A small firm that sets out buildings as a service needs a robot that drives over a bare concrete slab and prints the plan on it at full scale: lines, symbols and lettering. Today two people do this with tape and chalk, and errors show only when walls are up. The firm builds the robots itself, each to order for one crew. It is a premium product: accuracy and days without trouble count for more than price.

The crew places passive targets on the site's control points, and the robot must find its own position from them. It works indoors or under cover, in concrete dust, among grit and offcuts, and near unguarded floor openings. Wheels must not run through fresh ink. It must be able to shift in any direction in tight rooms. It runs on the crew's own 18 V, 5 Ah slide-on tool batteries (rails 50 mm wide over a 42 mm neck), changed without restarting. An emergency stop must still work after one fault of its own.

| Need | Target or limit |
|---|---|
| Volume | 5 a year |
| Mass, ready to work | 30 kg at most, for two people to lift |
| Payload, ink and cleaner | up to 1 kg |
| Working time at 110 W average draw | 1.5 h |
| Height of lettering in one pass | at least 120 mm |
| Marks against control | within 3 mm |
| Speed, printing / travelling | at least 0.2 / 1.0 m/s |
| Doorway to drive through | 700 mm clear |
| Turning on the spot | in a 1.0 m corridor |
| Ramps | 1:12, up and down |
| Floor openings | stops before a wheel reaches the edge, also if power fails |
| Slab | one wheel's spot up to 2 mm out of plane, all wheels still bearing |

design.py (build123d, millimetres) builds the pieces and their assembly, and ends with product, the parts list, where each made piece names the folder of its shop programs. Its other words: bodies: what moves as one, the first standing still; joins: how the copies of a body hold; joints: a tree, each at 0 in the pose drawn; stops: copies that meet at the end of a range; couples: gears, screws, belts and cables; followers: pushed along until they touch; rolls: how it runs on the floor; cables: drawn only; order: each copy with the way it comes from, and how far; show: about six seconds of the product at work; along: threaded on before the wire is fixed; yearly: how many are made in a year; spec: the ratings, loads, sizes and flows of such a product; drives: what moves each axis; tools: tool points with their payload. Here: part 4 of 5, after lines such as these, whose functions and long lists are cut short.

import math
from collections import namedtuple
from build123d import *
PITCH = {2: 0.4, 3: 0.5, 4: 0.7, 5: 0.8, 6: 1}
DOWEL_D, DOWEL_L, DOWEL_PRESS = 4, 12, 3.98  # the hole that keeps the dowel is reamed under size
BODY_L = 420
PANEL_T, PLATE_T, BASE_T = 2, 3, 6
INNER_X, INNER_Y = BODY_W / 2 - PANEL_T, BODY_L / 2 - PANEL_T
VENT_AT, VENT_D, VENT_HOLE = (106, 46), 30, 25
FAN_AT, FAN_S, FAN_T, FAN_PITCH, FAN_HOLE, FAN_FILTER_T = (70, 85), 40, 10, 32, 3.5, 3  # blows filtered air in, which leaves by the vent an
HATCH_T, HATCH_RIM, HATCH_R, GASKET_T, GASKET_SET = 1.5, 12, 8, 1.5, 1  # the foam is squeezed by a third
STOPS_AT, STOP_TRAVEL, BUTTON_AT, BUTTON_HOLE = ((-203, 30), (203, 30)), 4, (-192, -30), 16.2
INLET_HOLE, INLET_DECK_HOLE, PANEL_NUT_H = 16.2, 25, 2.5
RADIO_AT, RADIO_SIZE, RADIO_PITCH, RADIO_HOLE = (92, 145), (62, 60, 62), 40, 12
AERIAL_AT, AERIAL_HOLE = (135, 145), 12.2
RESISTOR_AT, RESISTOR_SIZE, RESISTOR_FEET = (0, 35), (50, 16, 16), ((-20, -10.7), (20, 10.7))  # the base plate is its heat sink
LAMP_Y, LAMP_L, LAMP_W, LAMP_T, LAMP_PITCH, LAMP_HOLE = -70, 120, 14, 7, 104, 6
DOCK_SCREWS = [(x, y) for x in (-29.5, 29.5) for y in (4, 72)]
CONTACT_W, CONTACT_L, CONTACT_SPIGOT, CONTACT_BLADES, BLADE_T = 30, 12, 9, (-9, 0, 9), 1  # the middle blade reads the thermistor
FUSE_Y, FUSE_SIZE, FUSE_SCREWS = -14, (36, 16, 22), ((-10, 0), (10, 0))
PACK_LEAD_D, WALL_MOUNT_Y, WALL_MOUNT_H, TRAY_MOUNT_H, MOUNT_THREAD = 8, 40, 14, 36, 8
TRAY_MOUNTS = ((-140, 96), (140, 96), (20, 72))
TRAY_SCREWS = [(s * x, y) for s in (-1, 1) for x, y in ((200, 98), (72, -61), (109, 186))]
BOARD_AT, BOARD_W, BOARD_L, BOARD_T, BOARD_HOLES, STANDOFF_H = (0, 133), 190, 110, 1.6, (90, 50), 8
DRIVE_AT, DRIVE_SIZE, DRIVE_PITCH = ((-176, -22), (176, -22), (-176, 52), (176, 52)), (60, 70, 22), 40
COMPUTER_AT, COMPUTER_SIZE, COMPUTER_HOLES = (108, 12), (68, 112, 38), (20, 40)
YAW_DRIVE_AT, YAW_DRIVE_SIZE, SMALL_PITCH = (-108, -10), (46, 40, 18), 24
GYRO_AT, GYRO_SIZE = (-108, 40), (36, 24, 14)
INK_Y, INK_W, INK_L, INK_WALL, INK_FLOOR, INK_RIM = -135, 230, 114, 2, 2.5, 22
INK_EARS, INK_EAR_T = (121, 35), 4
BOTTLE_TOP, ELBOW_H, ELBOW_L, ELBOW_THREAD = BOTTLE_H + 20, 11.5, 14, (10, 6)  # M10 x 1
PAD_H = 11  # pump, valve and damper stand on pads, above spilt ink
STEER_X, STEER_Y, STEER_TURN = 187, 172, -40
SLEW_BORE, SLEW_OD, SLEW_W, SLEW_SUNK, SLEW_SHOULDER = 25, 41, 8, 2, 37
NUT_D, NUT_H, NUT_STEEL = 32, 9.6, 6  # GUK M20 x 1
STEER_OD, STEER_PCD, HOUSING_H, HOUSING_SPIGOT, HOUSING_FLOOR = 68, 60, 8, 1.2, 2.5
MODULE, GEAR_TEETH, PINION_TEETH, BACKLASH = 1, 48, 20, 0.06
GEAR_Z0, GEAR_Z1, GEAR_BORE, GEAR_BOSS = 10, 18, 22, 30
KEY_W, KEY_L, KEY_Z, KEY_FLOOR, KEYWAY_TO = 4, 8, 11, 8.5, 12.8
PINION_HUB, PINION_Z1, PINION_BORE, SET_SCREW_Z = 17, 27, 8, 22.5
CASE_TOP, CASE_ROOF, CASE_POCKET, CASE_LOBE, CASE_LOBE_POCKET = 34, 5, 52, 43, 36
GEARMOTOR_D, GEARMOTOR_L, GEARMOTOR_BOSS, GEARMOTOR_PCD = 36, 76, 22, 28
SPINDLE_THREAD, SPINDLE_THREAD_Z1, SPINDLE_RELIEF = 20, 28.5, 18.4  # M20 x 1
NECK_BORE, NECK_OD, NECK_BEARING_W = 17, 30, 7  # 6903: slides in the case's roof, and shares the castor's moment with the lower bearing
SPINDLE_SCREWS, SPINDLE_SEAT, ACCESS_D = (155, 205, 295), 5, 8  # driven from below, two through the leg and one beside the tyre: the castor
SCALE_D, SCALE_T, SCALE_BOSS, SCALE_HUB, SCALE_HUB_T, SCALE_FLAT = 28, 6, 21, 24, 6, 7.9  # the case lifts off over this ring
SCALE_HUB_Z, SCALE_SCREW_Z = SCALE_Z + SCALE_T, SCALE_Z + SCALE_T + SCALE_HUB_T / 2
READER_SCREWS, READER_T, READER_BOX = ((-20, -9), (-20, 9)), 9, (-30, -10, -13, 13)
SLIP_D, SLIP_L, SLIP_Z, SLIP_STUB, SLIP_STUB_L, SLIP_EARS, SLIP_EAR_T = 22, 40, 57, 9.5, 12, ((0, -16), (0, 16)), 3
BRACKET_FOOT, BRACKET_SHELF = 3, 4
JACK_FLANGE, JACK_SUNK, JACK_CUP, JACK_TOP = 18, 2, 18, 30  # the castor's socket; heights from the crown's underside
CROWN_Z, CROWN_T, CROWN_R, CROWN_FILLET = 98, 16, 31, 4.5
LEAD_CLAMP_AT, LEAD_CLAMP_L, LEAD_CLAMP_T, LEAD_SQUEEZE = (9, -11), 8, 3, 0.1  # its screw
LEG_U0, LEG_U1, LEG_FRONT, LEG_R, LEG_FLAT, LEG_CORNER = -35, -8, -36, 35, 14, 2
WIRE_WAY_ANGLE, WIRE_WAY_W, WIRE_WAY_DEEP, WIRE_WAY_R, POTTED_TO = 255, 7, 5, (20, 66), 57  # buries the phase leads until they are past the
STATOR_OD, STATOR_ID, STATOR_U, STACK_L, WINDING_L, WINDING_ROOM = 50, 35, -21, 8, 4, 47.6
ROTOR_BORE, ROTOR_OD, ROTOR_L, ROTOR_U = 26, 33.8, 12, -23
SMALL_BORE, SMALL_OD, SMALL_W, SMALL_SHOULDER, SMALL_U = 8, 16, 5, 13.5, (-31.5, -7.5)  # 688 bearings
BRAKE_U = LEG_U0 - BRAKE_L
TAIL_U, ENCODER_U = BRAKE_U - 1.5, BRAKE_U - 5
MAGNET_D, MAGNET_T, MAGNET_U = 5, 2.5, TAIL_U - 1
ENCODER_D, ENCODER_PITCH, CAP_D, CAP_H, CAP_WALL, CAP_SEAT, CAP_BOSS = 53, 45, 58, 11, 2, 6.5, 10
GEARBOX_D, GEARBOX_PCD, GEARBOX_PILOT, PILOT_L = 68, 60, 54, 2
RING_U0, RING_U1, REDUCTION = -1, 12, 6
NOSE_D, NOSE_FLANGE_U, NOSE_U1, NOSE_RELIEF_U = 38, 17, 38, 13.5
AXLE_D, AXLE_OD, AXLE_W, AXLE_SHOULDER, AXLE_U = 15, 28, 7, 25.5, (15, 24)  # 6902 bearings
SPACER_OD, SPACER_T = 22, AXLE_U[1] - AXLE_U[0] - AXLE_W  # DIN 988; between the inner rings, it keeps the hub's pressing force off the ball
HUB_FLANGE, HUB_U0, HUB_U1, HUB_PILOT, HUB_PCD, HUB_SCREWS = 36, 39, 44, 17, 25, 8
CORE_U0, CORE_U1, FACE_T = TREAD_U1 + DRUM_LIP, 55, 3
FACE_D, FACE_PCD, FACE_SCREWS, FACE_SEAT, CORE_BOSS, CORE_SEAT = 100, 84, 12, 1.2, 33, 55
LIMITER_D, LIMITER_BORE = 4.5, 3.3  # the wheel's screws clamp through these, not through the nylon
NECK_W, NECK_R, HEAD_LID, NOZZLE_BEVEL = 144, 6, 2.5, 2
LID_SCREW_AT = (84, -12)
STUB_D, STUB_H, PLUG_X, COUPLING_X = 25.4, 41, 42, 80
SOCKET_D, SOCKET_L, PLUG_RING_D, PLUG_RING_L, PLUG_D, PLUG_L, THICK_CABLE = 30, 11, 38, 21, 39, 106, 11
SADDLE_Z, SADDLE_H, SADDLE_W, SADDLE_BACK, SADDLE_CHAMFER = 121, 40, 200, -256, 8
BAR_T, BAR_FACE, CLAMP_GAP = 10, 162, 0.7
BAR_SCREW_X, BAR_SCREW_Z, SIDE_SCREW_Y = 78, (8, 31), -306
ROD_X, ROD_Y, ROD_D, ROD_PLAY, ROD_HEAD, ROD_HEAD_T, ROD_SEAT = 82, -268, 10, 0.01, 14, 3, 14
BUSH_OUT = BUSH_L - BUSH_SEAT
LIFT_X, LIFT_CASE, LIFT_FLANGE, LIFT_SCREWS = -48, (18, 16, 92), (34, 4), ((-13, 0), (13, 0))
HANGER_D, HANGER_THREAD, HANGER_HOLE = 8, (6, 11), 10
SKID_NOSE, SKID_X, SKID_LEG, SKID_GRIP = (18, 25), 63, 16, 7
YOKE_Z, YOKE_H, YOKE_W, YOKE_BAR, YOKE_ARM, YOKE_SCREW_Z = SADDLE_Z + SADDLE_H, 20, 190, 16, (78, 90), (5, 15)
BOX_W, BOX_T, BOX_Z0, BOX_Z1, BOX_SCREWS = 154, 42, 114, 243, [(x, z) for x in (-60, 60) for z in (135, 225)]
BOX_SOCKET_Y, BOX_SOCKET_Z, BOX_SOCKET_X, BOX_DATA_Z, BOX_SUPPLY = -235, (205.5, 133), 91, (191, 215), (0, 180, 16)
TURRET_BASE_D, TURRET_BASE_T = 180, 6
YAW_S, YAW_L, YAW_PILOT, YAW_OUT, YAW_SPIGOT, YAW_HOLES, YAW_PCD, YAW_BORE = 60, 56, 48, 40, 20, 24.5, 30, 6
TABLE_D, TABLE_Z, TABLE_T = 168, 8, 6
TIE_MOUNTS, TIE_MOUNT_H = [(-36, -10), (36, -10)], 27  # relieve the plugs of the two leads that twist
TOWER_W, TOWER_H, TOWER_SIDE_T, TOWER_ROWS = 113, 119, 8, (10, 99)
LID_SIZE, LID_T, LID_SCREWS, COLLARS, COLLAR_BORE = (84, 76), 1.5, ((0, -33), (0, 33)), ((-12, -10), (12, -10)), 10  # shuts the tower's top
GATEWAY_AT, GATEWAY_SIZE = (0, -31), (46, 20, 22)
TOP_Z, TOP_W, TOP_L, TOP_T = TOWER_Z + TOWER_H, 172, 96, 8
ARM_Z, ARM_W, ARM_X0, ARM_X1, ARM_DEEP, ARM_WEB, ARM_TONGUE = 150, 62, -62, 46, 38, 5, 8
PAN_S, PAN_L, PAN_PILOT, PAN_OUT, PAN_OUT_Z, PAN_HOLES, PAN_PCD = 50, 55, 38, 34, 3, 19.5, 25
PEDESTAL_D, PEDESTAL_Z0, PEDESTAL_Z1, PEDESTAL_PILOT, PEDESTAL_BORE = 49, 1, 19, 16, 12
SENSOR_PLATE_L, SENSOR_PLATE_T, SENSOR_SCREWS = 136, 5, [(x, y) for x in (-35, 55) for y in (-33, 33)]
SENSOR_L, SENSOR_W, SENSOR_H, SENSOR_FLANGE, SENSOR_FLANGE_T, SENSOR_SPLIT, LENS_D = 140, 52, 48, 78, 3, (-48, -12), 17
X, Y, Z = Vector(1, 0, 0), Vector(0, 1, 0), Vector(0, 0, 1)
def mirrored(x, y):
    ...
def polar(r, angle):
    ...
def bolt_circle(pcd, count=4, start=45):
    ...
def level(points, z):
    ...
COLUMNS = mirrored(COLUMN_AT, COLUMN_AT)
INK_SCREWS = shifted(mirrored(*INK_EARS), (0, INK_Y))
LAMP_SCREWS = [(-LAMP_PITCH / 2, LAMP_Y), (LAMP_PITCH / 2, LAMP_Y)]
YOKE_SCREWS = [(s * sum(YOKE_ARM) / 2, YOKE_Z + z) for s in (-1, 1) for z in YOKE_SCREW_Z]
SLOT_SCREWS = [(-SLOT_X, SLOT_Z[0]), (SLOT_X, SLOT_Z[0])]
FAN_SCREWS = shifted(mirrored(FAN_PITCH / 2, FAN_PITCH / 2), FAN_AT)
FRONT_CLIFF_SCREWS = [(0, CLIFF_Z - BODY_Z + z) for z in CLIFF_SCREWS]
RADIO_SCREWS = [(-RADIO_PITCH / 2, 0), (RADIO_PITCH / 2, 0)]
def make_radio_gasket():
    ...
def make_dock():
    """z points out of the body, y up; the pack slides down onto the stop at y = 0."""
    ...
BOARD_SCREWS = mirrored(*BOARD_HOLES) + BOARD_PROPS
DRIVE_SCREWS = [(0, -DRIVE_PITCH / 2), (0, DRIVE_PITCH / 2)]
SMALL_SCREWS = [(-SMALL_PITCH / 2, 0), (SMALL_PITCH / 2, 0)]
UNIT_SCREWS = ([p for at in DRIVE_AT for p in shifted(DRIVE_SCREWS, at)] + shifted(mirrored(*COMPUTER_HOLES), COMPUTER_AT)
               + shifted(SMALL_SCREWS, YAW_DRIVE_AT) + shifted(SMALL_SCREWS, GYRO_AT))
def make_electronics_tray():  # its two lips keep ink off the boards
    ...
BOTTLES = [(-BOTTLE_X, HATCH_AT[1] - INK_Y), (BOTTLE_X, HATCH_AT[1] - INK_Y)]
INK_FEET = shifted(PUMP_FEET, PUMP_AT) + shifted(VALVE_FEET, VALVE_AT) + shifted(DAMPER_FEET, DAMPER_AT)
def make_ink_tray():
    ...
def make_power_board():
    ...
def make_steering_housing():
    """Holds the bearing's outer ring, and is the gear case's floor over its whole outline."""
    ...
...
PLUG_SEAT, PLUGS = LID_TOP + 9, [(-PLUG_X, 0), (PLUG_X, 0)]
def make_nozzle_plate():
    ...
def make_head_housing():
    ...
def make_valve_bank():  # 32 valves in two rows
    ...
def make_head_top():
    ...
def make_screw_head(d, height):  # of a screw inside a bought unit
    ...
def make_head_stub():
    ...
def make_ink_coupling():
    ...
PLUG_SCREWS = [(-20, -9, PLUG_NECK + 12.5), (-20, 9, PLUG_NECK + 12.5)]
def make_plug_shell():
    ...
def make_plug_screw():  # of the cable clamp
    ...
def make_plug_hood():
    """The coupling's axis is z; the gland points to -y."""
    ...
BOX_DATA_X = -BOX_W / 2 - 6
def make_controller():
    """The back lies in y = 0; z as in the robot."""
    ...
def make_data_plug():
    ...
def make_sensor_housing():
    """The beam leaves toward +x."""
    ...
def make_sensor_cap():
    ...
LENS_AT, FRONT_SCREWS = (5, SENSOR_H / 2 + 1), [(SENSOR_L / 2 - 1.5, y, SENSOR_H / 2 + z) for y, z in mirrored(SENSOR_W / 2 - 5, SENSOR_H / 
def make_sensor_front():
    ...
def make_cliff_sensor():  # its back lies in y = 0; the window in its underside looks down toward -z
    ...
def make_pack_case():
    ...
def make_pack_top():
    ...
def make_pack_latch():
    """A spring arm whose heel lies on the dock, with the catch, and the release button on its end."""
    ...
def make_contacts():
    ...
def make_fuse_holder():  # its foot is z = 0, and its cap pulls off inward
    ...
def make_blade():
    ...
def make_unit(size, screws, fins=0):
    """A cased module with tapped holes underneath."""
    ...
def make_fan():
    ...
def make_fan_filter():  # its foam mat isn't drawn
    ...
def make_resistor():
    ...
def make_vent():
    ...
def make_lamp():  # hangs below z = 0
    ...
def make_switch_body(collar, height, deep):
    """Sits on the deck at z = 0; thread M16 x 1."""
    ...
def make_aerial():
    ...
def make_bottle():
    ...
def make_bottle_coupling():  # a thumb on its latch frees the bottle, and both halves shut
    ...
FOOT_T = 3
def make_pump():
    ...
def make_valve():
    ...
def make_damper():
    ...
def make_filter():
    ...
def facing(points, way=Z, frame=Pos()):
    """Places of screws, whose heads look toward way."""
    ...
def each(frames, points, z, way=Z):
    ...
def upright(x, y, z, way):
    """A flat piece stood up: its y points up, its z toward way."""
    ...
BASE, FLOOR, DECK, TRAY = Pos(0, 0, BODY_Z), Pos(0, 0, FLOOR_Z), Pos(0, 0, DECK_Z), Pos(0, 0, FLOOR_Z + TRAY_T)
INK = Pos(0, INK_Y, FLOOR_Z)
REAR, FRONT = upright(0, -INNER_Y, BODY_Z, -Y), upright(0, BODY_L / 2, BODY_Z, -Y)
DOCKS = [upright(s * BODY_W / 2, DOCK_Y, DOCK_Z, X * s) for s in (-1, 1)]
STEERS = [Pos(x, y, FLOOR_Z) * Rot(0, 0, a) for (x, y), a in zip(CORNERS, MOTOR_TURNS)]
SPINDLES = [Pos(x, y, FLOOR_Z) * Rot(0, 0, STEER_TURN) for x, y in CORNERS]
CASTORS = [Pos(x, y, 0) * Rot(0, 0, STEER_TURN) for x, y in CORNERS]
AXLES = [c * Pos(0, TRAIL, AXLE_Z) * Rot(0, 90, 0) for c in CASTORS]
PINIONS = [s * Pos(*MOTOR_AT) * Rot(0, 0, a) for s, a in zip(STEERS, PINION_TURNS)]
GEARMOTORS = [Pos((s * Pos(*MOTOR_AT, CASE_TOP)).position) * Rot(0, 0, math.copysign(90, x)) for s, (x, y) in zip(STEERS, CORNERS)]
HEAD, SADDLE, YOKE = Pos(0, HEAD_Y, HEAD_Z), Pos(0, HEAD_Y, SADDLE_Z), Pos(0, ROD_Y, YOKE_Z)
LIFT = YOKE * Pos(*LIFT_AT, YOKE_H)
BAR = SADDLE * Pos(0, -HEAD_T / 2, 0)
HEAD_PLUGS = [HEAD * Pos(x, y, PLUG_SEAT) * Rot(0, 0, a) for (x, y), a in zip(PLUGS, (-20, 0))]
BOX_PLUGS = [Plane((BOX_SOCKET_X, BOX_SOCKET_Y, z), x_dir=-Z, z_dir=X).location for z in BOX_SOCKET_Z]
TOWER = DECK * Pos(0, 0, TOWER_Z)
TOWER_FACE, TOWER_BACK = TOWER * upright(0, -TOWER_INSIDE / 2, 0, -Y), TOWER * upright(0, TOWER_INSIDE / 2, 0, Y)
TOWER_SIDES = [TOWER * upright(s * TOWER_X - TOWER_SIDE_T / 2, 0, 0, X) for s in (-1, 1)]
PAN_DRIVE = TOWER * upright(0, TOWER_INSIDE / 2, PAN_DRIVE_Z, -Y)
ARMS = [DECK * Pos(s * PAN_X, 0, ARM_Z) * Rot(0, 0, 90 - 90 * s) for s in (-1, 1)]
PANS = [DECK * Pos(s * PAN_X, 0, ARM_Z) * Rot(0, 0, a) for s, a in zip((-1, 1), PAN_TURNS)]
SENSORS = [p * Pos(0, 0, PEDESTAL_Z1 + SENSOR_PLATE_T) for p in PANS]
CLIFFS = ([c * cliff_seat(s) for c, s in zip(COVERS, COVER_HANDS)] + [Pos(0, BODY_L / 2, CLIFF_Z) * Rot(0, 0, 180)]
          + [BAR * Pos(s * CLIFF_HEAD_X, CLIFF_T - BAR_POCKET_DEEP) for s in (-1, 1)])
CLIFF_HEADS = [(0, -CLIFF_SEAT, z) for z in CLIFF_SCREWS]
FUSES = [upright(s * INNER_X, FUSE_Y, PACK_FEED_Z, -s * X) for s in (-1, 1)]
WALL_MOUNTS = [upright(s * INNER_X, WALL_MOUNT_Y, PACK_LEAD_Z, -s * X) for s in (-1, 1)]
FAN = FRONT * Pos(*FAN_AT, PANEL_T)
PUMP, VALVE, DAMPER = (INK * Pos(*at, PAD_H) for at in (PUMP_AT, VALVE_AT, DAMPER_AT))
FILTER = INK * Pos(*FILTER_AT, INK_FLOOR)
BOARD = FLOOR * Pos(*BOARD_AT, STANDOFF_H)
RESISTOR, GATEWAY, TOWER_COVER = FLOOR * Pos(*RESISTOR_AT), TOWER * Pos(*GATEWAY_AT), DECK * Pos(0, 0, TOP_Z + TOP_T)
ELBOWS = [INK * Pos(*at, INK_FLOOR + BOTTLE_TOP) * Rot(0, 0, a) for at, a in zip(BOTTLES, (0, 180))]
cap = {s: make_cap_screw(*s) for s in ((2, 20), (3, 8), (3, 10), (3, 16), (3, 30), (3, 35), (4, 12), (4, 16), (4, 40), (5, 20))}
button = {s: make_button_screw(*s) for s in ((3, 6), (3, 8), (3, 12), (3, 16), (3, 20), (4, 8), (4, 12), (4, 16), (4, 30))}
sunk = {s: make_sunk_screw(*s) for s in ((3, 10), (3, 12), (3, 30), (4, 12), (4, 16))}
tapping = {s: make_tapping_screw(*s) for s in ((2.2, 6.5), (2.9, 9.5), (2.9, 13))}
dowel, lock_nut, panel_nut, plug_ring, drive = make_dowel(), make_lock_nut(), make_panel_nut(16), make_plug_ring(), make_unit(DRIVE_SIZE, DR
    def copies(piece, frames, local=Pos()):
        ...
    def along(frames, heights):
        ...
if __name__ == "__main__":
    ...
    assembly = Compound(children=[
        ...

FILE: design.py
        DECK * Pos(*BUTTON_AT) * make_switch_body(19, 3, 24),  # Power button-1
        *copies(panel_nut, [DECK * Pos(*at, -PANEL_T) for at in (*STOPS_AT, BUTTON_AT)]),  # Button nut
        DECK * Pos(*RADIO_AT) * make_radio_gasket(),  # Radio gasket-1
        DECK * Pos(*RADIO_AT, GASKET_SET) * make_unit(RADIO_SIZE, RADIO_SCREWS),  # Radio-1
        *copies(button[3, 8], each([DECK * Pos(*RADIO_AT)], RADIO_SCREWS, -PANEL_T, -Z)),  # Radio screw
        DECK * Pos(*AERIAL_AT) * make_aerial(),  # Aerial-1
        DECK * Pos(*AERIAL_AT, -PANEL_T) * make_panel_nut(12),  # Aerial nut-1
        REAR * Pos(*VENT_AT, PANEL_T) * make_vent(),  # Vent-1
        FAN * make_fan(),  # Fan-1
        FRONT * Pos(*FAN_AT) * Rot(180, 0, 0) * make_fan_filter(),  # Fan filter-1
        *copies(button[3, 20], each([FRONT], FAN_SCREWS, -FAN_FILTER_T, -Z)),  # Fan screw
        *copies(lock_nut, each([FRONT], FAN_SCREWS, PANEL_T + FAN_T)),  # Fan nut
        *copies(make_dock(), DOCKS),  # Battery dock
        *copies(tapping[2.9, 9.5], each(DOCKS, DOCK_SCREWS, -PANEL_T, -Z)),  # Dock screw
        *copies(make_contacts(), DOCKS),  # Contact block
        *copies(make_blade(), each(DOCKS, [(x, 0) for x in CONTACT_BLADES], 0)),  # Contact blade
        *copies(make_fuse_holder(), FUSES),  # Fuse holder
        *copies(button[3, 6], each(FUSES, FUSE_SCREWS, -PANEL_T, -Z)),  # Fuse holder screw
        *copies(make_tie_mount(PACK_LEAD_D, WALL_MOUNT_H, MOUNT_THREAD), WALL_MOUNTS),  # Wall lead mount
        *copies(make_tie_mount(PACK_LEAD_D, TRAY_MOUNT_H, MOUNT_THREAD), each([TRAY], TRAY_MOUNTS, 0)),  # Tray lead mount
        *copies(button[4, 8], each(WALL_MOUNTS, [(0, 0)], -PANEL_T, -Z) + each([FLOOR], TRAY_MOUNTS, 0, -Z)),  # Lead mount screw
        *copies(make_pack_case(), DOCKS),  # Battery case
        *copies(make_pack_top(), DOCKS),  # Battery top
        *copies(make_pack_latch(), DOCKS),  # Battery latch
        *copies(make_cliff_sensor(), CLIFFS),  # Drop sensor
        *copies(tapping[2.9, 13], [p for cliff in CLIFFS[:4] for p in facing(CLIFF_HEADS, -Y, cliff)]),  # Drop sensor screw
        *copies(button[3, 16], facing(CLIFF_HEADS, -Y, CLIFFS[4])),  # Drop sensor bolt
        *copies(lock_nut, each([FRONT], FRONT_CLIFF_SCREWS, PANEL_T)),  # Drop sensor nut
        BASE * Pos(0, LAMP_Y) * make_lamp(),  # Lamp-1
        *copies(button[3, 12], each([BASE], LAMP_SCREWS, -LAMP_T, -Z)),  # Lamp screw
        RESISTOR * make_resistor(),  # Braking resistor-1
        *copies(cap[3, 8], each([RESISTOR], RESISTOR_FEET, 2)),  # Resistor screw
        FLOOR * make_electronics_tray(),  # Electronics tray-1
        *copies(button[3, 6], each([TRAY], TRAY_SCREWS, 0)),  # Tray screw
        *copies(make_ring(3, 4.2, STANDOFF_H), each([FLOOR * Pos(*BOARD_AT)], BOARD_SCREWS, 0)),  # Standoff
        BOARD * make_power_board(),  # Power board-1
        *copies(button[3, 6], each([BOARD], BOARD_SCREWS, BOARD_T)),  # Board screw
        *copies(drive, [TRAY * Pos(*at) for at in DRIVE_AT] + [PAN_DRIVE]),  # Servo drive
        TRAY * Pos(*COMPUTER_AT) * make_unit(COMPUTER_SIZE, mirrored(*COMPUTER_HOLES), 8),  # Computer-1
        TRAY * Pos(*YAW_DRIVE_AT) * make_unit(YAW_DRIVE_SIZE, SMALL_SCREWS, 4),  # Turret drive-1
        TRAY * Pos(*GYRO_AT) * make_unit(GYRO_SIZE, SMALL_SCREWS),  # Inertial unit-1
        *copies(button[3, 6], each([FLOOR], UNIT_SCREWS, 0, -Z)),  # Unit screw
        INK * make_ink_tray(),  # Ink tray-1
        *copies(cap[3, 10], each([FLOOR], INK_SCREWS, INK_EAR_T)),  # Ink tray screw
        *copies(make_bottle(), each([INK], BOTTLES, INK_FLOOR)),  # Bottle
        *copies(make_bottle_coupling(), ELBOWS),  # Bottle coupling
        PUMP * make_pump(),  # Pump-1
        VALVE * make_valve(),  # Selector valve-1
        DAMPER * make_damper(),  # Damper-1
        FILTER * make_filter(),  # Filter-1
        *copies(tapping[2.9, 9.5], each([INK], INK_FEET, PAD_H + FOOT_T)),  # Ink unit screw

        *copies(make_outer_ring(SLEW_BORE, SLEW_OD, SLEW_W), STEERS, Pos(0, 0, -SLEW_SUNK)),  # Steering bearing outer
        *copies(make_inner_ring(SLEW_BORE, SLEW_OD, SLEW_W), STEERS, Pos(0, 0, -SLEW_SUNK)),  # Steering bearing inner
        *copies(make_outer_ring(NECK_BORE, NECK_OD, NECK_BEARING_W), STEERS, Pos(0, 0, SPINDLE_THREAD_Z1)),  # Neck bearing outer
        *copies(make_inner_ring(NECK_BORE, NECK_OD, NECK_BEARING_W), STEERS, Pos(0, 0, SPINDLE_THREAD_Z1)),  # Neck bearing inner
        *copies(make_steering_housing(), STEERS),  # Steering housing
        *copies(make_gear_case(), STEERS),  # Gear case
        *copies(cap[4, 40], each(STEERS, bolt_circle(STEER_PCD), CASE_TOP)),  # Case screw
        *copies(make_gear_motor(), GEARMOTORS),  # Steering motor
        *copies(make_gear_motor_shaft(), PINIONS, Pos(0, 0, CASE_TOP)),  # Steering motor shaft
        *copies(cap[3, 10], each(STEERS, GEARMOTOR_SCREWS, CASE_CEILING, -Z)),  # Motor screw
        *copies(make_pinion(), PINIONS),  # Pinion
        *copies(make_set_screw(4, 5), PINIONS, Pos(PINION_BORE / 2 - 1 + 5, 0, SET_SCREW_Z) * Rot(0, 90, 0)),  # Set screw
        *copies(make_set_screw(6, 6), STEERS, Pos(*CASE_PLUG_AT) * Rot(0, 90, 0)),  # Case plug
        *copies(make_reader(), STEERS, Pos(0, 0, CASE_TOP)),  # Encoder reader
        *copies(make_slip_ring_bracket(), STEERS),  # Slip ring bracket
        *copies(cap[3, 16], each(STEERS, READER_SCREWS, BRACKET_Z + BRACKET_FOOT)),  # Reader screw
        *copies(make_slip_ring(), STEERS, Pos(0, 0, SLIP_Z)),  # Slip ring
        *copies(make_slip_ring_rotor(), SPINDLES, Pos(0, 0, SLIP_Z)),  # Slip ring rotor
        *copies(tapping[2.9, 9.5], each(STEERS, SLIP_EARS, SLIP_Z + SLIP_EAR_T)),  # Slip ring screw
        *copies(make_encoder_ring(), SPINDLES),  # Encoder ring
        *copies(make_set_screw(3, 4), SPINDLES, Pos(SCALE_FLAT + 4, 0, SCALE_SCREW_Z) * Rot(0, 90, 0)),  # Ring set screw
        *copies(make_spindle(), SPINDLES),  # Spindle
        *copies(make_slip_ring_stem(), SPINDLES),  # Slip ring stem
        *copies(make_castor_plug(), CASTORS, Pos(0, 0, CROWN_Z + JACK_TOP)),  # Castor plug
        *copies(make_castor_socket(), CASTORS, Pos(0, 0, CROWN_Z)),  # Castor socket
        *copies(make_key(), SPINDLES, Pos(KEY_FLOOR, 0, KEY_Z)),  # Key
        *copies(make_steering_gear(), SPINDLES),  # Steering gear
        *copies(make_ring_nut(), SPINDLES, Pos(0, 0, GEAR_Z1)),  # Ring nut
        *copies(cap[4, 16], each(CASTORS, SPINDLE_BOLTS, CROWN_Z + SPINDLE_SEAT, -Z)),  # Spindle screw
        *copies(dowel, each(SPINDLES, [SPINDLE_DOWEL], SPINDLE_Z1 - DOWEL_L)),  # Spindle dowel

        *copies(make_crown(), CASTORS, Pos(0, 0, CROWN_Z)),  # Crown
        *copies(cap[5, 20], each(CASTORS, LEG_BOLTS, CROWN_Z + CROWN_T - CROWN_SEAT)),  # Crown screw
        *copies(make_lead_clamp(), CASTORS, Pos(0, 0, CROWN_Z)),  # Lead clamp
        *copies(button[3, 8], each(CASTORS, [LEAD_CLAMP_AT], CROWN_Z - LEAD_CLAMP_T, -Z)),  # Lead clamp screw
        *copies(dowel, each(CASTORS, [LEG_PIN], CROWN_Z - DOWEL_L / 2)),  # Leg dowel
        *copies(make_leg(), AXLES),  # Leg
        *copies(make_stator(), AXLES, Pos(0, 0, STATOR_U)),  # Stator
        *copies(make_ring(ROTOR_BORE, ROTOR_OD, ROTOR_L), AXLES, Pos(0, 0, ROTOR_U)),  # Rotor
        *copies(make_rotor_shaft(), AXLES),  # Rotor shaft
        *copies(make_ring(0, MAGNET_D, MAGNET_T), AXLES, Pos(0, 0, MAGNET_U)),  # Encoder magnet
        *copies(make_outer_ring(SMALL_BORE, SMALL_OD, SMALL_W), along(AXLES, SMALL_U)),  # Rotor bearing outer
        *copies(make_inner_ring(SMALL_BORE, SMALL_OD, SMALL_W), along(AXLES, SMALL_U)),  # Rotor bearing inner
        *copies(make_brake(), AXLES, Pos(0, 0, LEG_U0)),  # Brake
        *copies(make_brake_hub(), AXLES, Pos(0, 0, LEG_U0)),  # Brake hub
        *copies(cap[2, 20], each(AXLES, BRAKE_SCREWS, BRAKE_U, -Z)),  # Brake screw
        *copies(make_brake_housing(), AXLES),  # Brake housing
        *copies(make_encoder_board(), AXLES, Pos(0, 0, ENCODER_U - BOARD_T)),  # Encoder board
        *copies(make_encoder_cap(), AXLES, Pos(0, 0, ENCODER_U)),  # Encoder cap
        *copies(cap[3, 30], each(AXLES, ENCODER_SCREWS, ENCODER_U - CAP_SEAT, -Z)),  # Cap screw
        *copies(make_lead_seal(), AXLES, Rot(0, 0, WIRE_WAY_ANGLE)),  # Lead seal
        *copies(make_wave_washer(), AXLES, Pos(0, 0, SMALL_U[1] + SMALL_W)),  # Wave washer
        *copies(make_end_shield(), AXLES),  # End shield
        *copies(make_sun(), AXLES),  # Sun
        *copies(make_ring_gear(), AXLES, Pos(0, 0, RING_U0)),  # Ring gear
        *copies(make_carrier(), AXLES),  # Planet carrier
        *copies(make_bearing_nose(), AXLES),  # Bearing nose
        *copies(cap[3, 35], each(AXLES, bolt_circle(GEARBOX_PCD), NOSE_FLANGE_U)),  # Gearbox screw
        *copies(make_outer_ring(AXLE_D, AXLE_OD, AXLE_W), along(AXLES, AXLE_U)),  # Hub bearing outer
        *copies(make_inner_ring(AXLE_D, AXLE_OD, AXLE_W), along(AXLES, AXLE_U)),  # Hub bearing inner
        *copies(make_ring(AXLE_D, SPACER_OD, SPACER_T), AXLES, Pos(0, 0, AXLE_U[0] + AXLE_W)),  # Bearing spacer
        *copies(make_shaft_seal(), AXLES, Pos(0, 0, SEAL_U)),  # Shaft seal
        *copies(make_hub(), AXLES),  # Hub
        *copies(make_circlip(), AXLES, Pos(0, 0, AXLE_U[0] - 1)),  # Circlip
        *copies(make_drum(), AXLES),  # Drum
        *copies(make_tread(), AXLES),  # Tread
        *copies(make_lattice_core(), AXLES),  # Lattice core
        *copies(make_lattice_tread(), AXLES),  # Lattice tread
        *copies(make_face_ring(), AXLES),  # Face ring
        *copies(make_face_disc(), AXLES),  # Face disc
        *copies(tapping[2.2, 6.5], each(AXLES, FACE_BOLTS, CORE_U1 + FACE_SEAT)),  # Face screw
        *copies(make_ring(LIMITER_BORE, LIMITER_D, CORE_SEAT - BELL_U1), each(AXLES, HUB_BOLTS, BELL_U1)),  # Limiter
        *copies(cap[3, 16], each(AXLES, HUB_BOLTS, CORE_SEAT)),  # Wheel screw

        upright(0, -BODY_L / 2, 0, -Y) * make_controller_plate(),  # Controller plate-1
        *copies(button[4, 8], facing([(x, PLATE_FACE, z) for x, z in SLOT_SCREWS], -Y)),  # Plate screw
        Pos(0, PLATE_FACE) * make_controller(),  # Head controller-1
        *copies(cap[4, 12], facing([(x, -INNER_Y, z) for x, z in BOX_SCREWS], Y)),  # Controller screw
        *copies(make_data_plug(), facing([(BOX_DATA_X, BOX_SOCKET_Y, BOX_DATA_Z[0])], -X)),  # Data plug
        *copies(plug_ring, BOX_PLUGS),  # Angle plug ring
        *copies(make_plug_hood(), BOX_PLUGS),  # Angle plug hood
        YOKE * make_head_yoke(),  # Head yoke-1
        *copies(cap[4, 16], facing([(x, -INNER_Y, z) for x, z in YOKE_SCREWS], Y)),  # Yoke screw
        *copies(make_guide_rod(), each([YOKE], RODS, ROD_SEAT - ROD_L)),  # Guide rod
        *copies(button[4, 12], each([YOKE], RODS, YOKE_H)),  # Rod screw
        SADDLE * make_saddle(),  # Saddle-1
        *copies(make_ball_bush(), each([SADDLE], SADDLE_RODS, -BUSH_OUT)),  # Ball bush
        LIFT * make_lift(),  # Lift-1
        LIFT * make_lift_rod(),  # Lift rod-1
        *copies(cap[3, 10], each([LIFT], LIFT_SCREWS, LIFT_FLANGE[1])),  # Lift screw
        YOKE * Pos(*LIFT_AT) * Rot(180, 0, 0) * make_hanger(),  # Hanger-1
        HEAD * make_skid(),  # Skid-1
        *copies(cap[4, 16], each([SADDLE], SKID_LEGS, -SKID_GRIP, -Z)),  # Skid screw
        *copies(button[4, 30], facing([(-NECK_W / 2 - 30, SIDE_SCREW_Y, SADDLE_Z + z) for z in BAR_SCREW_Z], -X)),  # Gib screw
        BAR * make_clamp_bar(),  # Clamp bar-1
        *copies(button[4, 16], facing([(x, 2 - BAR_T, z) for x, z in BAR_BOLTS], -Y, BAR)),  # Clamp screw
        HEAD * make_nozzle_plate(),  # Nozzle plate-1
        HEAD * make_head_housing(),  # Head housing-1
        HEAD * make_valve_bank(),  # Valve bank-1
        HEAD * make_head_top(),  # Head top-1
        HEAD * Pos(0, 0, LID_TOP) * make_head_stub(),  # Head stub-1
        HEAD * Pos(*LID_SCREW_AT, LID_TOP) * make_screw_head(7, 2.5),  # Head lid screw-1
        HEAD * Pos(COUPLING_X, 0, LID_TOP + 17) * make_ink_coupling(),  # Ink coupling-1
        *copies(plug_ring, HEAD_PLUGS),  # Plug ring
        *copies(make_plug_shell(), HEAD_PLUGS),  # Plug shell
        *copies(make_plug_screw(), [p for plug in HEAD_PLUGS for p in facing(PLUG_SCREWS, X, plug)]),  # Plug screw

        DECK * make_turret_base(),  # Turret base-1
        DECK * Pos(0, 0, GASKET_SET - GASKET_T) * make_turret_gasket(),  # Turret gasket-1
        *copies(sunk[4, 16], each([DECK], COLUMNS, TURRET_BASE_T)),  # Turret base screw
        DECK * make_actuator(YAW_S, YAW_L, YAW_PILOT, YAW_OUT, YAW_BOLTS, 4),  # Turret actuator-1
        DECK * make_output(YAW_OUT, TABLE_Z, YAW_SPIGOT, YAW_PCD, 4),  # Turret output-1
        DECK * Pos(0, 0, TABLE_Z + 3) * make_bore_plug(),  # Bore plug-1
        *copies(sunk[4, 12], each([DECK], YAW_BOLTS, TURRET_BASE_T)),  # Turret actuator screw
        DECK * Pos(0, 0, TABLE_Z) * make_turntable(),  # Turntable-1
        *copies(cap[4, 12], each([TOWER], bolt_circle(YAW_PCD), 0)),  # Turntable screw
        *copies(make_tie_mount(5, TIE_MOUNT_H, 12), each([TOWER], TIE_MOUNTS, 0)),  # Tie mount
        *copies(sunk[4, 16], each([TOWER], TIE_MOUNTS, -TABLE_T, -Z)),  # Tie mount screw
        GATEWAY * make_unit(GATEWAY_SIZE, SMALL_SCREWS),  # Sensor gateway-1
        *copies(sunk[3, 10], each([GATEWAY], SMALL_SCREWS, -TABLE_T, -Z)),  # Gateway screw
        *copies(make_tower_side(), TOWER_SIDES),  # Tower side
        *copies(make_side_grommet(), TOWER_SIDES, Pos(0, TOWER_H / 2)),  # Side grommet
        *copies(sunk[4, 16], each([TOWER], TOWER_BOLTS, -TABLE_T, -Z) + each([TOWER], TOWER_BOLTS, TOWER_H + TOP_T)),  # Tower screw
        TOWER_FACE * make_tower_face(),  # Tower face-1
        TOWER_BACK * make_tower_back(),  # Tower back-1
        TOWER_BACK * Pos(0, TOWER_ROWS[1], -TOWER_INSIDE) * make_tower_tie(),  # Tower tie-1
        *copies(button[4, 12], each([TOWER_FACE, TOWER_BACK], TOWER_FACE_BOLTS, PANEL_T)),  # Tower face screw
        *copies(button[3, 6], each([TOWER_BACK], PAN_DRIVE_BOLTS, PANEL_T)),  # Pan drive screw
        DECK * Pos(0, 0, TOP_Z) * make_tower_top(),  # Tower top-1
        TOWER_COVER * make_tower_cover(),  # Tower cover-1
        *copies(button[3, 8], each([TOWER_COVER], LID_SCREWS, LID_T)),  # Tower cover screw
        *copies(make_arm(), ARMS),  # Arm
        *copies(sunk[4, 16], each([DECK], ARM_BOLTS, TOP_Z + TOP_T)),  # Arm screw
        *copies(dowel, each([DECK], ARM_PINS, TOP_Z - DOWEL_L / 2)),  # Arm dowel
        *copies(make_actuator(PAN_S, PAN_L, PAN_PILOT, PAN_OUT, PAN_BOLTS, 3), ARMS, Pos(0, 0, -ARM_WEB)),  # Pan actuator
        *copies(make_output(PAN_OUT, ARM_WEB + PAN_OUT_Z, 0, PAN_PCD, 3), PANS, Pos(0, 0, -ARM_WEB)),  # Pan output
        *copies(sunk[3, 12], each(ARMS, PAN_BOLTS, 0)),  # Pan actuator screw
        *copies(make_pedestal(), PANS),  # Pedestal
        *copies(make_sensor_plate(), PANS, Pos(0, 0, PEDESTAL_Z1)),  # Sensor plate

        *copies(sunk[3, 30], each(SENSORS, bolt_circle(PAN_PCD), 0)),  # Pedestal screw
        *copies(make_sensor_housing(), SENSORS),  # Sensor housing
        *copies(make_sensor_cap(), SENSORS),  # Sensor cap
        *copies(make_sensor_front(), SENSORS),  # Sensor front
        *copies(make_screw_head(4.8, 1.3), [p for sensor in SENSORS for p in facing(FRONT_SCREWS, X, sensor)]),  # Sensor front screw
        *copies(make_ring(0, LENS_D, 2.5), SENSORS, Pos(SENSOR_L / 2 - 4, *LENS_AT) * Rot(0, 90, 0)),  # Sensor lens
        *copies(button[4, 8], each(SENSORS, SENSOR_SCREWS, SENSOR_FLANGE_T)),  # Sensor screw
    ])


# ================================================================ product
BLACK, BRIGHT, PRINTED, DARK = "#17191a anodised aluminium", "aluminium", "#1c1f1e plastic", "black plastic"
BAR_STOCK, SHEET = "aluminium 6061-T6", "aluminium 5052-H32"
CASTOR_NAMES, HANDS = ("rear left", "rear right", "front left", "front right"), ("left", "right")
AXLE_WAY = Vector(*polar(1, STEER_TURN))


def made(material, finish, *names):
    return {name: {"folder": name.lower().replace(" ", "_"), "material": material, "finish": finish} for name in names}


def standard(size, finish, *names):
    return {name: {"bought": size, "finish": finish} for name in names}


def part(name, material, finish, grams, *threads):
    entry = {"bought": name, "material": material, "finish": finish, "grams": grams}
    return {**entry, "threads": [t for group in threads for t in group]} if threads else entry


def thread(d, starts, way, length, pitch=None, male=False):
    return [{"male": male, "d": d, "pitch": pitch or PITCH[d], "from": list(p), "to": list(Vector(p) + way * length)} for p in starts]


def some(name, first, last=None):
    return [f"{name}-{k}" for k in range(first, (last or first) + 1)]


def share(k, *names):
    """The copies of castor or pan k; a name may come with its count."""
    return [c for n in names for name, count in [n if isinstance(n, tuple) else (n, 1)] for c in some(name, k * count + 1, (k + 1) * count)]


def spot(frame, *point):
    return (frame * Pos(*point)).position


def put(copies, way=Z, travel=40, **more):
    return {"put": copies if isinstance(copies, list) else [copies], "from": list(way), "travel": travel, **more}


def first(*copies):
    return {"put": list(copies)}


def group(name, *steps):
    return {"group": name, "steps": list(steps)}


STEEL, BLACKENED = "stainless steel", "blackened steel"
MOTOR = "frameless torque motor 50 x 8, bore 26, 0.25 N m rated, 0.7 N m peak"
REDUCER = "planetary reducer set 68 x 13, 6:1, 4 N m"
GEARMOTOR = "brushless planetary gear motor 36 mm, 18 V 40 W, 19:1, 0.9 N m rated, 2.2 N m peak"
SLEW = "thin section bearing 25 x 41 x 8, four-point, sealed, 2.9 kN"
SCALE = "magnetic encoder ring with set screw hub and reader 28, bore 17, absolute 18 bit"
SLIP_RING = "capsule slip ring 22 x 40, 3 x 12 A and 9 x 2 A, 250 rpm, stub with a flat"
BRAKE = "spring-applied brake 0.32 N m, 12 V 4 W, bore 8, 39 x 14"
LIFT_UNIT = "miniature linear actuator with controller, self-locking lead screw, 12 V 5 W, 40 N rated, 80 N peak, 25 mm/s, stroke 50"
YAW_UNIT = "strain wave servo actuator 60 mm, 50:1, 2.9 N m rated, 8.3 N m peak, multi-turn absolute 19 bit output encoder"
PAN_UNIT = "strain wave servo actuator 50 mm, 30:1, 0.75 N m rated, 1.8 N m peak, multi-turn absolute 19 bit output encoder"
JET = "valve jet print head, 32 nozzles, 140 mm print width"
RANGER = "laser distance sensor 140 x 78 x 48, 12 to 30 V, 1 mm"
PACK = "slide-on tool battery pack 18 V 5 Ah, lithium-ion, with thermistor"
CONTACTS = "contact block for 18 V slide-on tool packs, three blades, 30 A"
PLUG, ANGLE_PLUG = "circular plug 37 pole with backshell and cable clamp", "circular plug 37 pole with right-angle hood and gland"
STOP = "emergency stop button, low profile, 16 mm, 29 mm head, 2 NC"
JACK = "keyed push-in hybrid {}, 3 x 12 A and 8 x 2 A, sealed, 11.6 across"
MOUNT = "stand-off cable tie mount {} high, M4 brass insert, with its tie"
FINE_NUT = thread(16, [(0, 0, 0)], -Z, PANEL_NUT_H, 1)

PIECES = {
    **made(BAR_STOCK, BLACK, "Base plate", "Steering housing", "Gear case", "Crown", "Leg", "End shield", "Bearing nose", "Drum", "Head yoke", "Saddle", "Clamp bar",
           "Turret base", "Turntable", "Tower side", "Tower top", "Arm", "Pedestal", "Sensor plate"),
    **made(BAR_STOCK, BRIGHT, "End post", "Side post", "Column", "Tower tie"),
    **made(SHEET, BLACK, "Rear panel", "Front panel", "Side panel", "Tower face", "Tower back"),
    **made(SHEET, "#55595b anodised aluminium", "Deck", "Hatch", "Service hatch"),
    **made("foam", "black rubber", "Hatch gasket", "Service gasket", "Cover gasket", "Radio gasket", "Turret gasket"),
    **made(SHEET, BRIGHT, "Inlet plate", "Electronics tray", "Controller plate"),
    **made("aluminium 7075-T6", "#4a4d4f anodised aluminium", "Steering gear", "Spindle", "Rotor shaft"),
    **made("steel C45", BLACKENED, "Pinion", "Hub"),
    **made("stainless steel 420", STEEL, "Guide rod"),
    **made("PA12", PRINTED, "Right corner cover", "Left corner cover", "Battery dock", "Ink tray", "Encoder cap", "Brake housing", "Lead clamp", "Slip ring bracket", "Slip ring stem", "Skid", "Tower cover"),
    **made("rubber NR", "black rubber", "Lattice tread"),
    **made("PA12", "#2b2f33 plastic", "Face ring", "Face disc"),
    **made("PA12", "#f0741c plastic", "Lattice core"),
    **made("TPU", "#c4c4b8 plastic", "Tread"),
    **made("FR4", "green plastic", "Power board", "Encoder board"),
    **standard("ISO4762 M2x20", STEEL, "Brake screw"),
    **standard("ISO4762 M3x8", STEEL, "Resistor screw"),
    **standard("ISO4762 M3x10", STEEL, "Ink tray screw", "Motor screw", "Lift screw"),
    **standard("ISO4762 M3x16", STEEL, "Wheel screw", "Reader screw"),
    **standard("ISO4762 M3x30", STEEL, "Cap screw"),
    **standard("ISO4762 M3x35", STEEL, "Gearbox screw"),
    **standard("ISO4762 M4x12", STEEL, "Controller screw", "Turntable screw"),
    **standard("ISO4762 M4x16", STEEL, "Yoke screw", "Skid screw", "Spindle screw"),
    **standard("ISO4762 M4x40", STEEL, "Case screw"),
    **standard("ISO4762 M5x20", BLACKENED, "Crown screw"),
    **standard("ISO7380 M3x6", STEEL, "Hatch screw", "Inlet screw", "Tray screw", "Board screw", "Unit screw", "Fuse holder screw", "Pan drive screw"),
    **standard("ISO7380 M3x8", BLACKENED, "Cover foot screw", "Lead clamp screw", "Tower cover screw", "Radio screw"),
    **standard("ISO7380 M3x12", BLACKENED, "Side panel screw", "Lamp screw"),
    **standard("ISO7380 M3x16", BLACKENED, "Drop sensor bolt"),
    **standard("ISO7380 M3x20", BLACKENED, "Fan screw"),
    **standard("ISO10511 M3", "zinc steel", "Fan nut", "Drop sensor nut"),
    **standard("ISO7380 M4x8", STEEL, "Plate screw", "Sensor screw", "Lead mount screw"),
    **standard("ISO7380 M4x12", BLACKENED, "End panel screw", "Deck screw"),
    **standard("ISO7380 M4x12", "brass", "Tower face screw"),
    **standard("ISO7380 M4x16", STEEL, "Post screw", "Clamp screw"),
    **standard("ISO7380 M4x12", STEEL, "Rod screw"),
    **standard("ISO7380 M4x30", STEEL, "Gib screw"),
    **standard("ISO10642 M3x10", BLACKENED, "Gateway screw"),
    **standard("ISO10642 M3x12", BLACKENED, "Pan actuator screw"),
    **standard("ISO10642 M3x30", STEEL, "Pedestal screw"),
    **standard("ISO10642 M4x12", BLACKENED, "Turret actuator screw"),
    **standard("ISO10642 M4x16", BLACKENED, "Tower screw", "Arm screw", "Turret base screw", "Tie mount screw"),
    **standard("TAPPING 2.2x6.5", BLACKENED, "Face screw"),
    **standard("TAPPING 2.9x9.5", BLACKENED, "Dock screw", "Ink unit screw", "Cover screw", "Slip ring screw"),
    **standard("TAPPING 2.9x13", BLACKENED, "Drop sensor screw"),
    **standard("ISO4026 M3x4", BLACKENED, "Ring set screw"),
    **standard("ISO4026 M4x5", BLACKENED, "Set screw"),
    **standard("ISO4026 M6x6", BLACKENED, "Case plug"),
    **standard("ISO2338 4x12", "steel", "Spindle dowel", "Leg dowel", "Arm dowel"),
    **standard("CLINCH M3", "zinc steel", "Deck nut"),
    **standard("CLINCH M4", "zinc steel", "Panel nut"),
    **standard("STANDOFF M3x8", "zinc steel", "Standoff"),
    **standard("BEARING 688", "steel", "Rotor bearing outer", "Rotor bearing inner"),
    **standard("BEARING 6902", "steel", "Hub bearing outer", "Hub bearing inner"),
    **standard("BEARING 6903", "steel", "Neck bearing outer", "Neck bearing inner"),
    "Bearing spacer": part("shim ring DIN 988 15 x 22 x 2", "steel", "steel", 3.2),
    "Steering bearing outer": part(SLEW, "bearing steel", "steel", 25), "Steering bearing inner": part(SLEW, "bearing steel", "steel", 13),
    "Castor socket": part(JACK.format("socket"), "PA6-GF30", DARK, 3), "Castor plug": part(JACK.format("plug"), "PA6-GF30", DARK, 2.5),
    "Wave washer": {**part("wave spring washer for bearing 625, 15.6 x 12.8 x 0.2, 1.6 mm free, 20 N", "spring steel", "steel", 0.1), "flexible": True},
    "Lead seal": part("neutral-cure silicone sealant", "silicone", "black rubber", 0.9),
    "Limiter": part("split compression limiter M3, 4.5 x 3.3 x 8", "steel", "zinc steel", 0.45),
    "Ball bush": part("linear ball bush 10 x 19 x 55, long, 588 N", "bearing steel", "ground steel", 62),
    "Hanger": part("shoulder screw 8 x 40, M6, ISO 7379, 12.9", "alloy steel 12.9", BLACKENED, 23, thread(6, [(0, 0, -2.6)], -Z, HANGER_THREAD[1] - 2.6, male=True)),
    "Lift": part(LIFT_UNIT, "aluminium", BLACK, 48), "Lift rod": part(LIFT_UNIT, "aluminium", BRIGHT, 14, thread(6, [(0, 0, -YOKE_H)], Z, HANGER_THREAD[1] + 2)),
    "Brake": part(BRAKE, "steel and copper", "zinc steel", 80), "Brake hub": part(BRAKE, "steel", "steel", 5),
    "Slip ring": part(SLIP_RING, "PC-ABS", DARK, 35), "Slip ring rotor": part(SLIP_RING, "PC-ABS", DARK, 10),
    "Side grommet": part("split membrane grommet 50 x 80 for 8 mm plate, two leads of 4 to 5 mm", "rubber EPDM", "black rubber", 8),
    "Bore plug": part("rubber blanking plug for a 6 mm bore", "rubber EPDM", "black rubber", 0.3),
    "Tie mount": part(MOUNT.format(TIE_MOUNT_H), "PA6", DARK, 2, thread(4, [(0, 0, 0)], Z, 12)),
    "Wall lead mount": part(MOUNT.format(WALL_MOUNT_H), "PA6", DARK, 1.5, thread(4, [(0, 0, 0)], Z, MOUNT_THREAD)),
    "Tray lead mount": part(MOUNT.format(TRAY_MOUNT_H), "PA6", DARK, 3, thread(4, [(0, 0, 0)], Z, MOUNT_THREAD)),
    "Fuse holder": part("sealed in-line holder with 30 A 32 V mini blade fuse, 1 kA, two M3 inserts", "PA6", DARK, 12, thread(3, level(FUSE_SCREWS, 0), Z, 6)),
    "Key": part("parallel key DIN6885 A 4 x 4 x 8", "steel C45", "steel", 1),
    "Ring nut": part("self-locking slotted nut GUK M20x1, nylon insert, 32 x 9.6", "steel", "zinc steel", 26, thread(SPINDLE_THREAD, [(0, 0, 0)], Z, NUT_H, 1)),
    "Circlip": {**part("shaft circlip DIN 471 15 x 1", "spring steel", BLACKENED, 0.7), "flexible": True},
    "Shaft seal": part("rotary shaft seal 17 x 30 x 7, type A, nbr", "rubber NBR", "black rubber", 5),
    "Encoder magnet": part("diametric magnet 5 x 2.5", "neodymium", "nickel", 0.4),
    "Stator": part(MOTOR, "laminated silicon steel and copper", "copper", 84), "Rotor": part(MOTOR, "steel ring with neodymium magnets", "nickel", 33),
    "Sun": part(REDUCER, "hardened steel", "steel", 3), "Ring gear": part(REDUCER, "hardened steel", BLACKENED, 145), "Planet carrier": part(REDUCER, "hardened steel", "steel", 80),
    "Steering motor": part(GEARMOTOR, "steel and aluminium", "steel", 290, thread(3, level(bolt_circle(GEARMOTOR_PCD), 0), Z, 7)),
    "Steering motor shaft": part(GEARMOTOR, "steel C45", "steel", 10),
    "Encoder reader": part(SCALE, "potted plastic", DARK, 8), "Encoder ring": part(SCALE, "stainless steel 430", BLACKENED, 28, thread(3, [(NECK_BORE / 2, 0, SCALE_SCREW_Z)], X, (SCALE_HUB - NECK_BORE) / 2)),
    "Turret actuator": part(YAW_UNIT, "aluminium", BLACK, 540, thread(4, level(YAW_BOLTS, 0), -Z, 10)),
    "Turret output": part(YAW_UNIT, "steel", "steel", 80, thread(4, level(bolt_circle(YAW_PCD), TABLE_Z), -Z, 10)),
    "Pan actuator": part(PAN_UNIT, "aluminium", BLACK, 340, thread(3, level(PAN_BOLTS, 0), -Z, 10)),
    "Pan output": part(PAN_UNIT, "steel", BLACKENED, 60, thread(3, level(bolt_circle(PAN_PCD), ARM_WEB + PAN_OUT_Z), -Z, 10)),
    "Sensor housing": part(RANGER, "aluminium", "#d4d7d8 paint", 260), "Sensor cap": part(RANGER, "PC-ABS", "#34373c plastic", 55),
    "Sensor front": part(RANGER, "aluminium", "#565b64 paint", 30), "Sensor lens": part(RANGER, "glass", "#1f6fd0 plastic", 3), "Sensor front screw": part(RANGER, "stainless steel 304", STEEL, 0.2),
    "Nozzle plate": part(JET, "aluminium", "#3a3d40 paint", 60), "Head housing": part(JET, "aluminium 6063-T6", "#d5d9dc paint", 230),
    "Valve bank": part(JET, "stainless steel 316", STEEL, 520), "Head stub": part(JET, "stainless steel 304", STEEL, 60),
    "Head top": part(JET, "aluminium", BLACK, 280, thread(SOCKET_D, level(PLUGS, PLUG_SEAT), Z, SOCKET_L, 1.5, True)),
    "Ink coupling": part(JET, "brass", "#4b504e paint", 15), "Head lid screw": part(JET, "stainless steel 304", STEEL, 0.6),
    "Head controller": part("print head controller for 32 valves, 12 to 30 V 60 W", "stainless steel 304", STEEL, 750,
                            thread(4, [(x, 0, z) for x, z in BOX_SCREWS], -Y, 10),
                            thread(SOCKET_D, [(BOX_SOCKET_X, BOX_SOCKET_Y - PLATE_FACE, z) for z in BOX_SOCKET_Z], X, SOCKET_L, 1.5, True),
                            thread(12, [(BOX_DATA_X, BOX_SOCKET_Y - PLATE_FACE, BOX_DATA_Z[0])], -X, 9, 1, True)),
    "Plug ring": part(PLUG, "aluminium", "nickel", 25, thread(SOCKET_D, [(0, 0, 0)], Z, SOCKET_L, 1.5)), "Plug shell": part(PLUG, "PA6-GF30", "#2a2d31 plastic", 70),
    "Plug screw": part(PLUG, "steel", "nickel", 3),
    "Angle plug ring": part(ANGLE_PLUG, "aluminium", "#c9c39a anodised aluminium", 25, thread(SOCKET_D, [(0, 0, 0)], Z, SOCKET_L, 1.5)),
    "Angle plug hood": part(ANGLE_PLUG, "PA6-GF30", DARK, 70),
    "Data plug": part("circular plug M12, 8 pole, moulded", "TPU", DARK, 18, thread(12, [(0, 0, 0)], Z, 9, 1)),
    "Battery case": part(PACK, "PC-ABS and cells", DARK, 570), "Battery top": part(PACK, "PC-ABS", "#f2c417 plastic", 55), "Battery latch": part(PACK, "acetal (POM)", "#f2c417 plastic", 5),
    "Contact block": part(CONTACTS, "PA6", DARK, 6), "Contact blade": part(CONTACTS, "copper", "tin", 0.9),
    "Servo drive": part("two-axis brushless servo drive, 12 to 30 V, 2 x 12 A peak, CAN, 12 V brake output", "aluminium", "#2b4a7a anodised aluminium", 75, thread(3, level(DRIVE_SCREWS, 0), Z, 6)),
    "Turret drive": part("brushless servo drive, 12 to 30 V, 8 A peak, CAN", "aluminium", "#2b4a7a anodised aluminium", 35, thread(3, level(SMALL_SCREWS, 0), Z, 6)),
    "Sensor gateway": part("serial to CAN gateway, 12 to 30 V, two RS-422 ports with fused sensor supply", "ABS", DARK, 25, thread(3, level(SMALL_SCREWS, 0), Z, 6)),
    "Braking resistor": part("aluminium-housed resistor 3.3 ohm 50 W", "aluminium", "#c9a23a anodised aluminium", 30),
    "Computer": part("embedded computer, 9 to 36 V 20 W, Ethernet, CAN", "aluminium", "grey paint", 280, thread(3, level(mirrored(*COMPUTER_HOLES), 0), Z, 6)),
    "Inertial unit": part("inertial measurement unit, 5 V, USB", "aluminium", "#d9641e anodised aluminium", 20, thread(3, level(SMALL_SCREWS, 0), Z, 6)),
    "Radio": part("wireless access point, 12 V 5 W", "ASA", "#c3c9cf plastic", 110, thread(3, level(RADIO_SCREWS, 0), Z, 6)),
    "Aerial": part("stub aerial 2.4 and 5 GHz, bulkhead M12", "ASA", DARK, 25, thread(12, [(0, 0, 0)], -Z, 10, 1, True)),
    "Aerial nut": part("hex lock nut M12x1", "brass", "nickel", 2, thread(12, [(0, 0, 0)], -Z, PANEL_NUT_H, 1)),
    "Stop button body": part(STOP, "PA6", DARK, 14, thread(16, [(0, 0, 0)], -Z, 10, 1, True)), "Stop button head": part(STOP, "PA6", "#d0281e plastic", 8),
    "Power button": part("momentary push button 16 mm, green ring light", "stainless steel 304", "#37c871 plastic", 12, thread(16, [(0, 0, 0)], -Z, 10, 1, True)),
    "Button nut": part("hex lock nut M16x1", "brass", "nickel", 3, FINE_NUT), "Gland nut": part("hex lock nut M16x1", "brass", "nickel", 3, FINE_NUT),
    "Elbow gland": part("cable gland M16x1, 45 degree elbow", "brass", "nickel", 30, thread(16, [(0, 0, 0)], -Z, PANEL_T + 6, 1, True)),
    "Grommet": part("split strain relief grommet for three leads, 18 mm hole, 2 mm panel", "rubber EPDM", "black rubber", 2),
    "Lift grommet": part("strain relief grommet for a 3 mm lead, 8 mm hole, 2 mm panel", "rubber EPDM", "black rubber", 0.5),
    "Floor grommet": part("strain relief grommet for a 2 mm lead, 8 mm hole, 6 mm panel", "rubber EPDM", "black rubber", 0.8),
    "Vent": part("push-in round vent for a 25 mm hole", "PA6", DARK, 2),
    "Fan": part("axial fan 40 x 40 x 10, 12 V 1 W", "PBT-GF30", DARK, 15),
    "Fan filter": part("filter guard 40 x 40 with washable foam mat", "PA6", DARK, 3),
    "Lamp": part("LED light bar 120 mm, warm white, 12 V 3 W", "aluminium and PC", "#ffe2b8 plastic", 20),
    "Drop sensor": part("time-of-flight line sensor, 110 degree fan tilted 52, range 1 m, 5 V, potted, links in pairs", "ABS", DARK, 4),
    "Bottle": part("ink bottle 250 ml with dip tube and vented cap, filled", "HDPE", "#e8e8e0 plastic", 260, thread(ELBOW_THREAD[0], [(0, 0, BOTTLE_TOP)], -Z, ELBOW_THREAD[1], 1)),
    "Bottle coupling": part("valved quick coupling, M10x1, with 4 mm elbow", "PP", "white plastic", 4, thread(ELBOW_THREAD[0], [(0, 0, 0)], -Z, ELBOW_THREAD[1], 1, True)),
    "Pump": part("diaphragm liquid pump, 12 V 4 W, 0.1 l/min, 1 bar", "PP and steel", "grey plastic", 90),
    "Selector valve": part("3/2 solenoid valve, 12 V 2 W, solvent resistant", "PPS", "#b8a27a plastic", 45),
    "Damper": part("pulsation damper with pressure sensor 0 to 2 bar, 5 V", "PP", "white plastic", 50),
    "Filter": part("capsule ink filter 10 micron", "PP", "white plastic", 20),
}

BODIES, JOINS, JOINTS, COUPLES, DRIVES, ORDER, CABLES = {"chassis": []}, [], [], [], [], [], []


def hinge(name, on, moves, at, axis, reach=None, middle=0):
    JOINTS.append({"name": name, "type": "hinge", "on": on, "moves": moves, "at": list(at), "axis": list(axis), **({"range": [middle - reach, middle + reach]} if reach else {})})


def join(how, k, *pairs):
    JOINS.extend([c, *share(k, b), how] for a, b in pairs for c in share(k, a))


# ---------------------------------------------------------------- castors and steering
for k, corner in enumerate(CASTOR_NAMES):
    leg, wheel, rotor, pinion, steer = (f"{corner} {what}" for what in ("leg", "wheel", "rotor", "pinion", "steering"))
    BODIES[leg] = share(k, "Spindle", "Slip ring stem", "Castor plug", "Castor socket", "Slip ring rotor", "Steering bearing inner", "Neck bearing inner", "Encoder ring", "Ring set screw", "Key", "Steering gear", "Ring nut",
                        ("Spindle screw", 3), "Spindle dowel", "Crown", ("Crown screw", 2), "Lead clamp", "Lead clamp screw", "Leg dowel", "Leg", "Stator", ("Rotor bearing outer", 2),
                        "Brake", ("Brake screw", 3), "Brake housing", "Encoder board", "Encoder cap", ("Cap screw", 2), "Lead seal", "Wave washer", "End shield", "Ring gear", "Bearing nose",
                        ("Gearbox screw", 4), ("Hub bearing outer", 2), "Shaft seal")
    BODIES[wheel] = share(k, "Hub", ("Hub bearing inner", 2), "Bearing spacer", "Circlip", "Planet carrier", "Drum", "Tread", "Lattice core", "Lattice tread", "Face ring", "Face disc",
                          ("Face screw", FACE_SCREWS), ("Limiter", HUB_SCREWS), ("Wheel screw", HUB_SCREWS))
    BODIES[rotor] = share(k, "Rotor shaft", "Rotor", "Encoder magnet", ("Rotor bearing inner", 2), "Sun", "Brake hub")
    BODIES[pinion] = share(k, "Pinion", "Steering motor shaft", "Set screw")
    hinge(steer, "chassis", leg, STEERS[k].position, Z)
    hinge(wheel, leg, wheel, AXLES[k].position, AXLE_WAY)
    hinge(rotor, leg, rotor, AXLES[k].position, AXLE_WAY)
    hinge(pinion, "chassis", pinion, PINIONS[k].position, Z)
    COUPLES += [{"follows": pinion, "drive": steer, "ratio": -GEAR_TEETH / PINION_TEETH, "between": share(k, "Pinion", "Steering gear")},
                {"follows": rotor, "drive": wheel, "ratio": REDUCTION, "between": share(k, "Sun", "Planet carrier"), "unit": True}]
    DRIVES += [{"joint": steer, "by": share(k, "Steering motor", "Steering motor shaft"), "rated": 2, "peak": 5, "speed": 360},
               {"joint": wheel, "by": share(k, "Stator", "Rotor"), "rated": 1.3, "peak": 3.7, "speed": 1140, "brake": True}]  # the drives brake with 2.2 at most, so that a stop doesn't tip it
    join("glue", k, ("Stator", "Leg"), ("Rotor", "Rotor shaft"), ("Encoder magnet", "Rotor shaft"), ("Planet carrier", "Hub"), ("Lattice tread", "Lattice core"),
         ("Face disc", "Lattice core"), ("Brake hub", "Rotor shaft"), ("Sun", "Rotor shaft"), ("Lead seal", "Leg"), (("Hub bearing outer", 2), "Bearing nose"),
         ("Slip ring rotor", "Slip ring stem"), ("Castor plug", "Slip ring stem"), ("Castor socket", "Crown"))
    join("overmould", k, ("Tread", "Drum"))
    join("press", k, (("Rotor bearing inner", 2), "Rotor shaft"), (("Hub bearing inner", 2), "Hub"), (("Limiter", HUB_SCREWS), "Lattice core"),
         ("Shaft seal", "Bearing nose"), ("Steering bearing inner", "Spindle"), ("Spindle dowel", "Crown"), ("Leg dowel", "Leg"), ("Castor plug", "Castor socket"))
    small_outer, small_inner, hub_outer, hub_inner = (share(k, (n, 2)) for n in ("Rotor bearing outer", "Rotor bearing inner", "Hub bearing outer", "Hub bearing inner"))
    out, back = AXLE_WAY, -AXLE_WAY
    ORDER += [
        group(f"rotor {k + 1}", first(*share(k, "Rotor shaft")), put(share(k, "Rotor"), out), put([small_outer[0], small_inner[0]], back), put([small_outer[1], small_inner[1]], out),
              put(share(k, "Sun"), out), put(share(k, "Encoder magnet"), back)),
        group(f"nose {k + 1}", first(*share(k, "Bearing nose")), put([hub_outer[0], hub_inner[0]], back), put(share(k, "Bearing spacer"), out), put([hub_outer[1], hub_inner[1]], out), put(share(k, "Shaft seal"), out),
              put(share(k, "Hub"), out), put(share(k, "Circlip"), back), put(share(k, "Planet carrier"), back)),
        group(f"shield {k + 1}", first(*share(k, "End shield")), put(share(k, "Wave washer"), back)),
        group(f"drum {k + 1}", first(*share(k, "Drum")), put(share(k, "Tread"), back)),
        group(f"lattice {k + 1}", first(*share(k, "Lattice core")), put(share(k, ("Limiter", HUB_SCREWS)), out, 15), put(share(k, "Lattice tread"), out), put(share(k, "Face ring"), out), put(share(k, "Face disc"), out),
              put(share(k, ("Face screw", FACE_SCREWS)), out, 15)),
        group(f"castor {k + 1}", first(*share(k, "Leg")), put(share(k, "Stator"), out), {"put": share(k, "Lead seal"), "in_place": "poured"}, put(f"@rotor {k + 1}", out),
              put(f"@shield {k + 1}", out), put(share(k, "Ring gear"), out),
              put(f"@nose {k + 1}", out), put(share(k, ("Gearbox screw", 4)), out, 60), put(share(k, "Brake", "Brake hub"), back), put(share(k, ("Brake screw", 3)), back),
              put(share(k, "Brake housing"), back), put(share(k, "Encoder board"), back), put(share(k, "Encoder cap"), back), put(share(k, ("Cap screw", 2)), back),
              put(share(k, "Leg dowel")), put(share(k, "Crown")), put(share(k, ("Crown screw", 2))), put(share(k, "Castor socket")), put(share(k, "Lead clamp"), -Z, 15), put(share(k, "Lead clamp screw"), -Z, 15),
              put(f"@drum {k + 1}", out, 70), put(f"@lattice {k + 1}", out), put(share(k, ("Wheel screw", HUB_SCREWS)), out),
              put(share(k, "Spindle dowel"))),
        group(f"slip ring {k + 1}", first(*share(k, "Slip ring stem")), put(share(k, "Slip ring", "Slip ring rotor")), put(share(k, "Castor plug"), -Z, 15)),
        group(f"gear case {k + 1}", first(*share(k, "Gear case")), put(share(k, "Steering motor", "Steering motor shaft")), put(share(k, ("Motor screw", 4)), -Z),
              put(share(k, "Pinion"), -Z), put(share(k, "Set screw"), spot(PINIONS[k], 1, 0, 0) - PINIONS[k].position, 6),
              put(share(k, "Case plug"), spot(STEERS[k], 1, 0, 0) - STEERS[k].position, 10))]

# ---------------------------------------------------------------- head and turret
HEAD_UNIT = [f"{n}-1" for n in ("Nozzle plate", "Head housing", "Valve bank", "Head top", "Head stub", "Head lid screw", "Ink coupling")]
HEAD_CLIFFS = some("Drop sensor", 6, 7)
BODIES["head"] = ["Saddle-1", "Clamp bar-1", "Skid-1", *HEAD_UNIT, *HEAD_CLIFFS,
                  *share(0, ("Ball bush", 2), ("Skid screw", 2), ("Gib screw", 2), ("Clamp screw", 4), ("Plug ring", 2), ("Plug shell", 2), ("Plug screw", 4))]
BODIES["lift rod"] = ["Lift rod-1", "Hanger-1"]
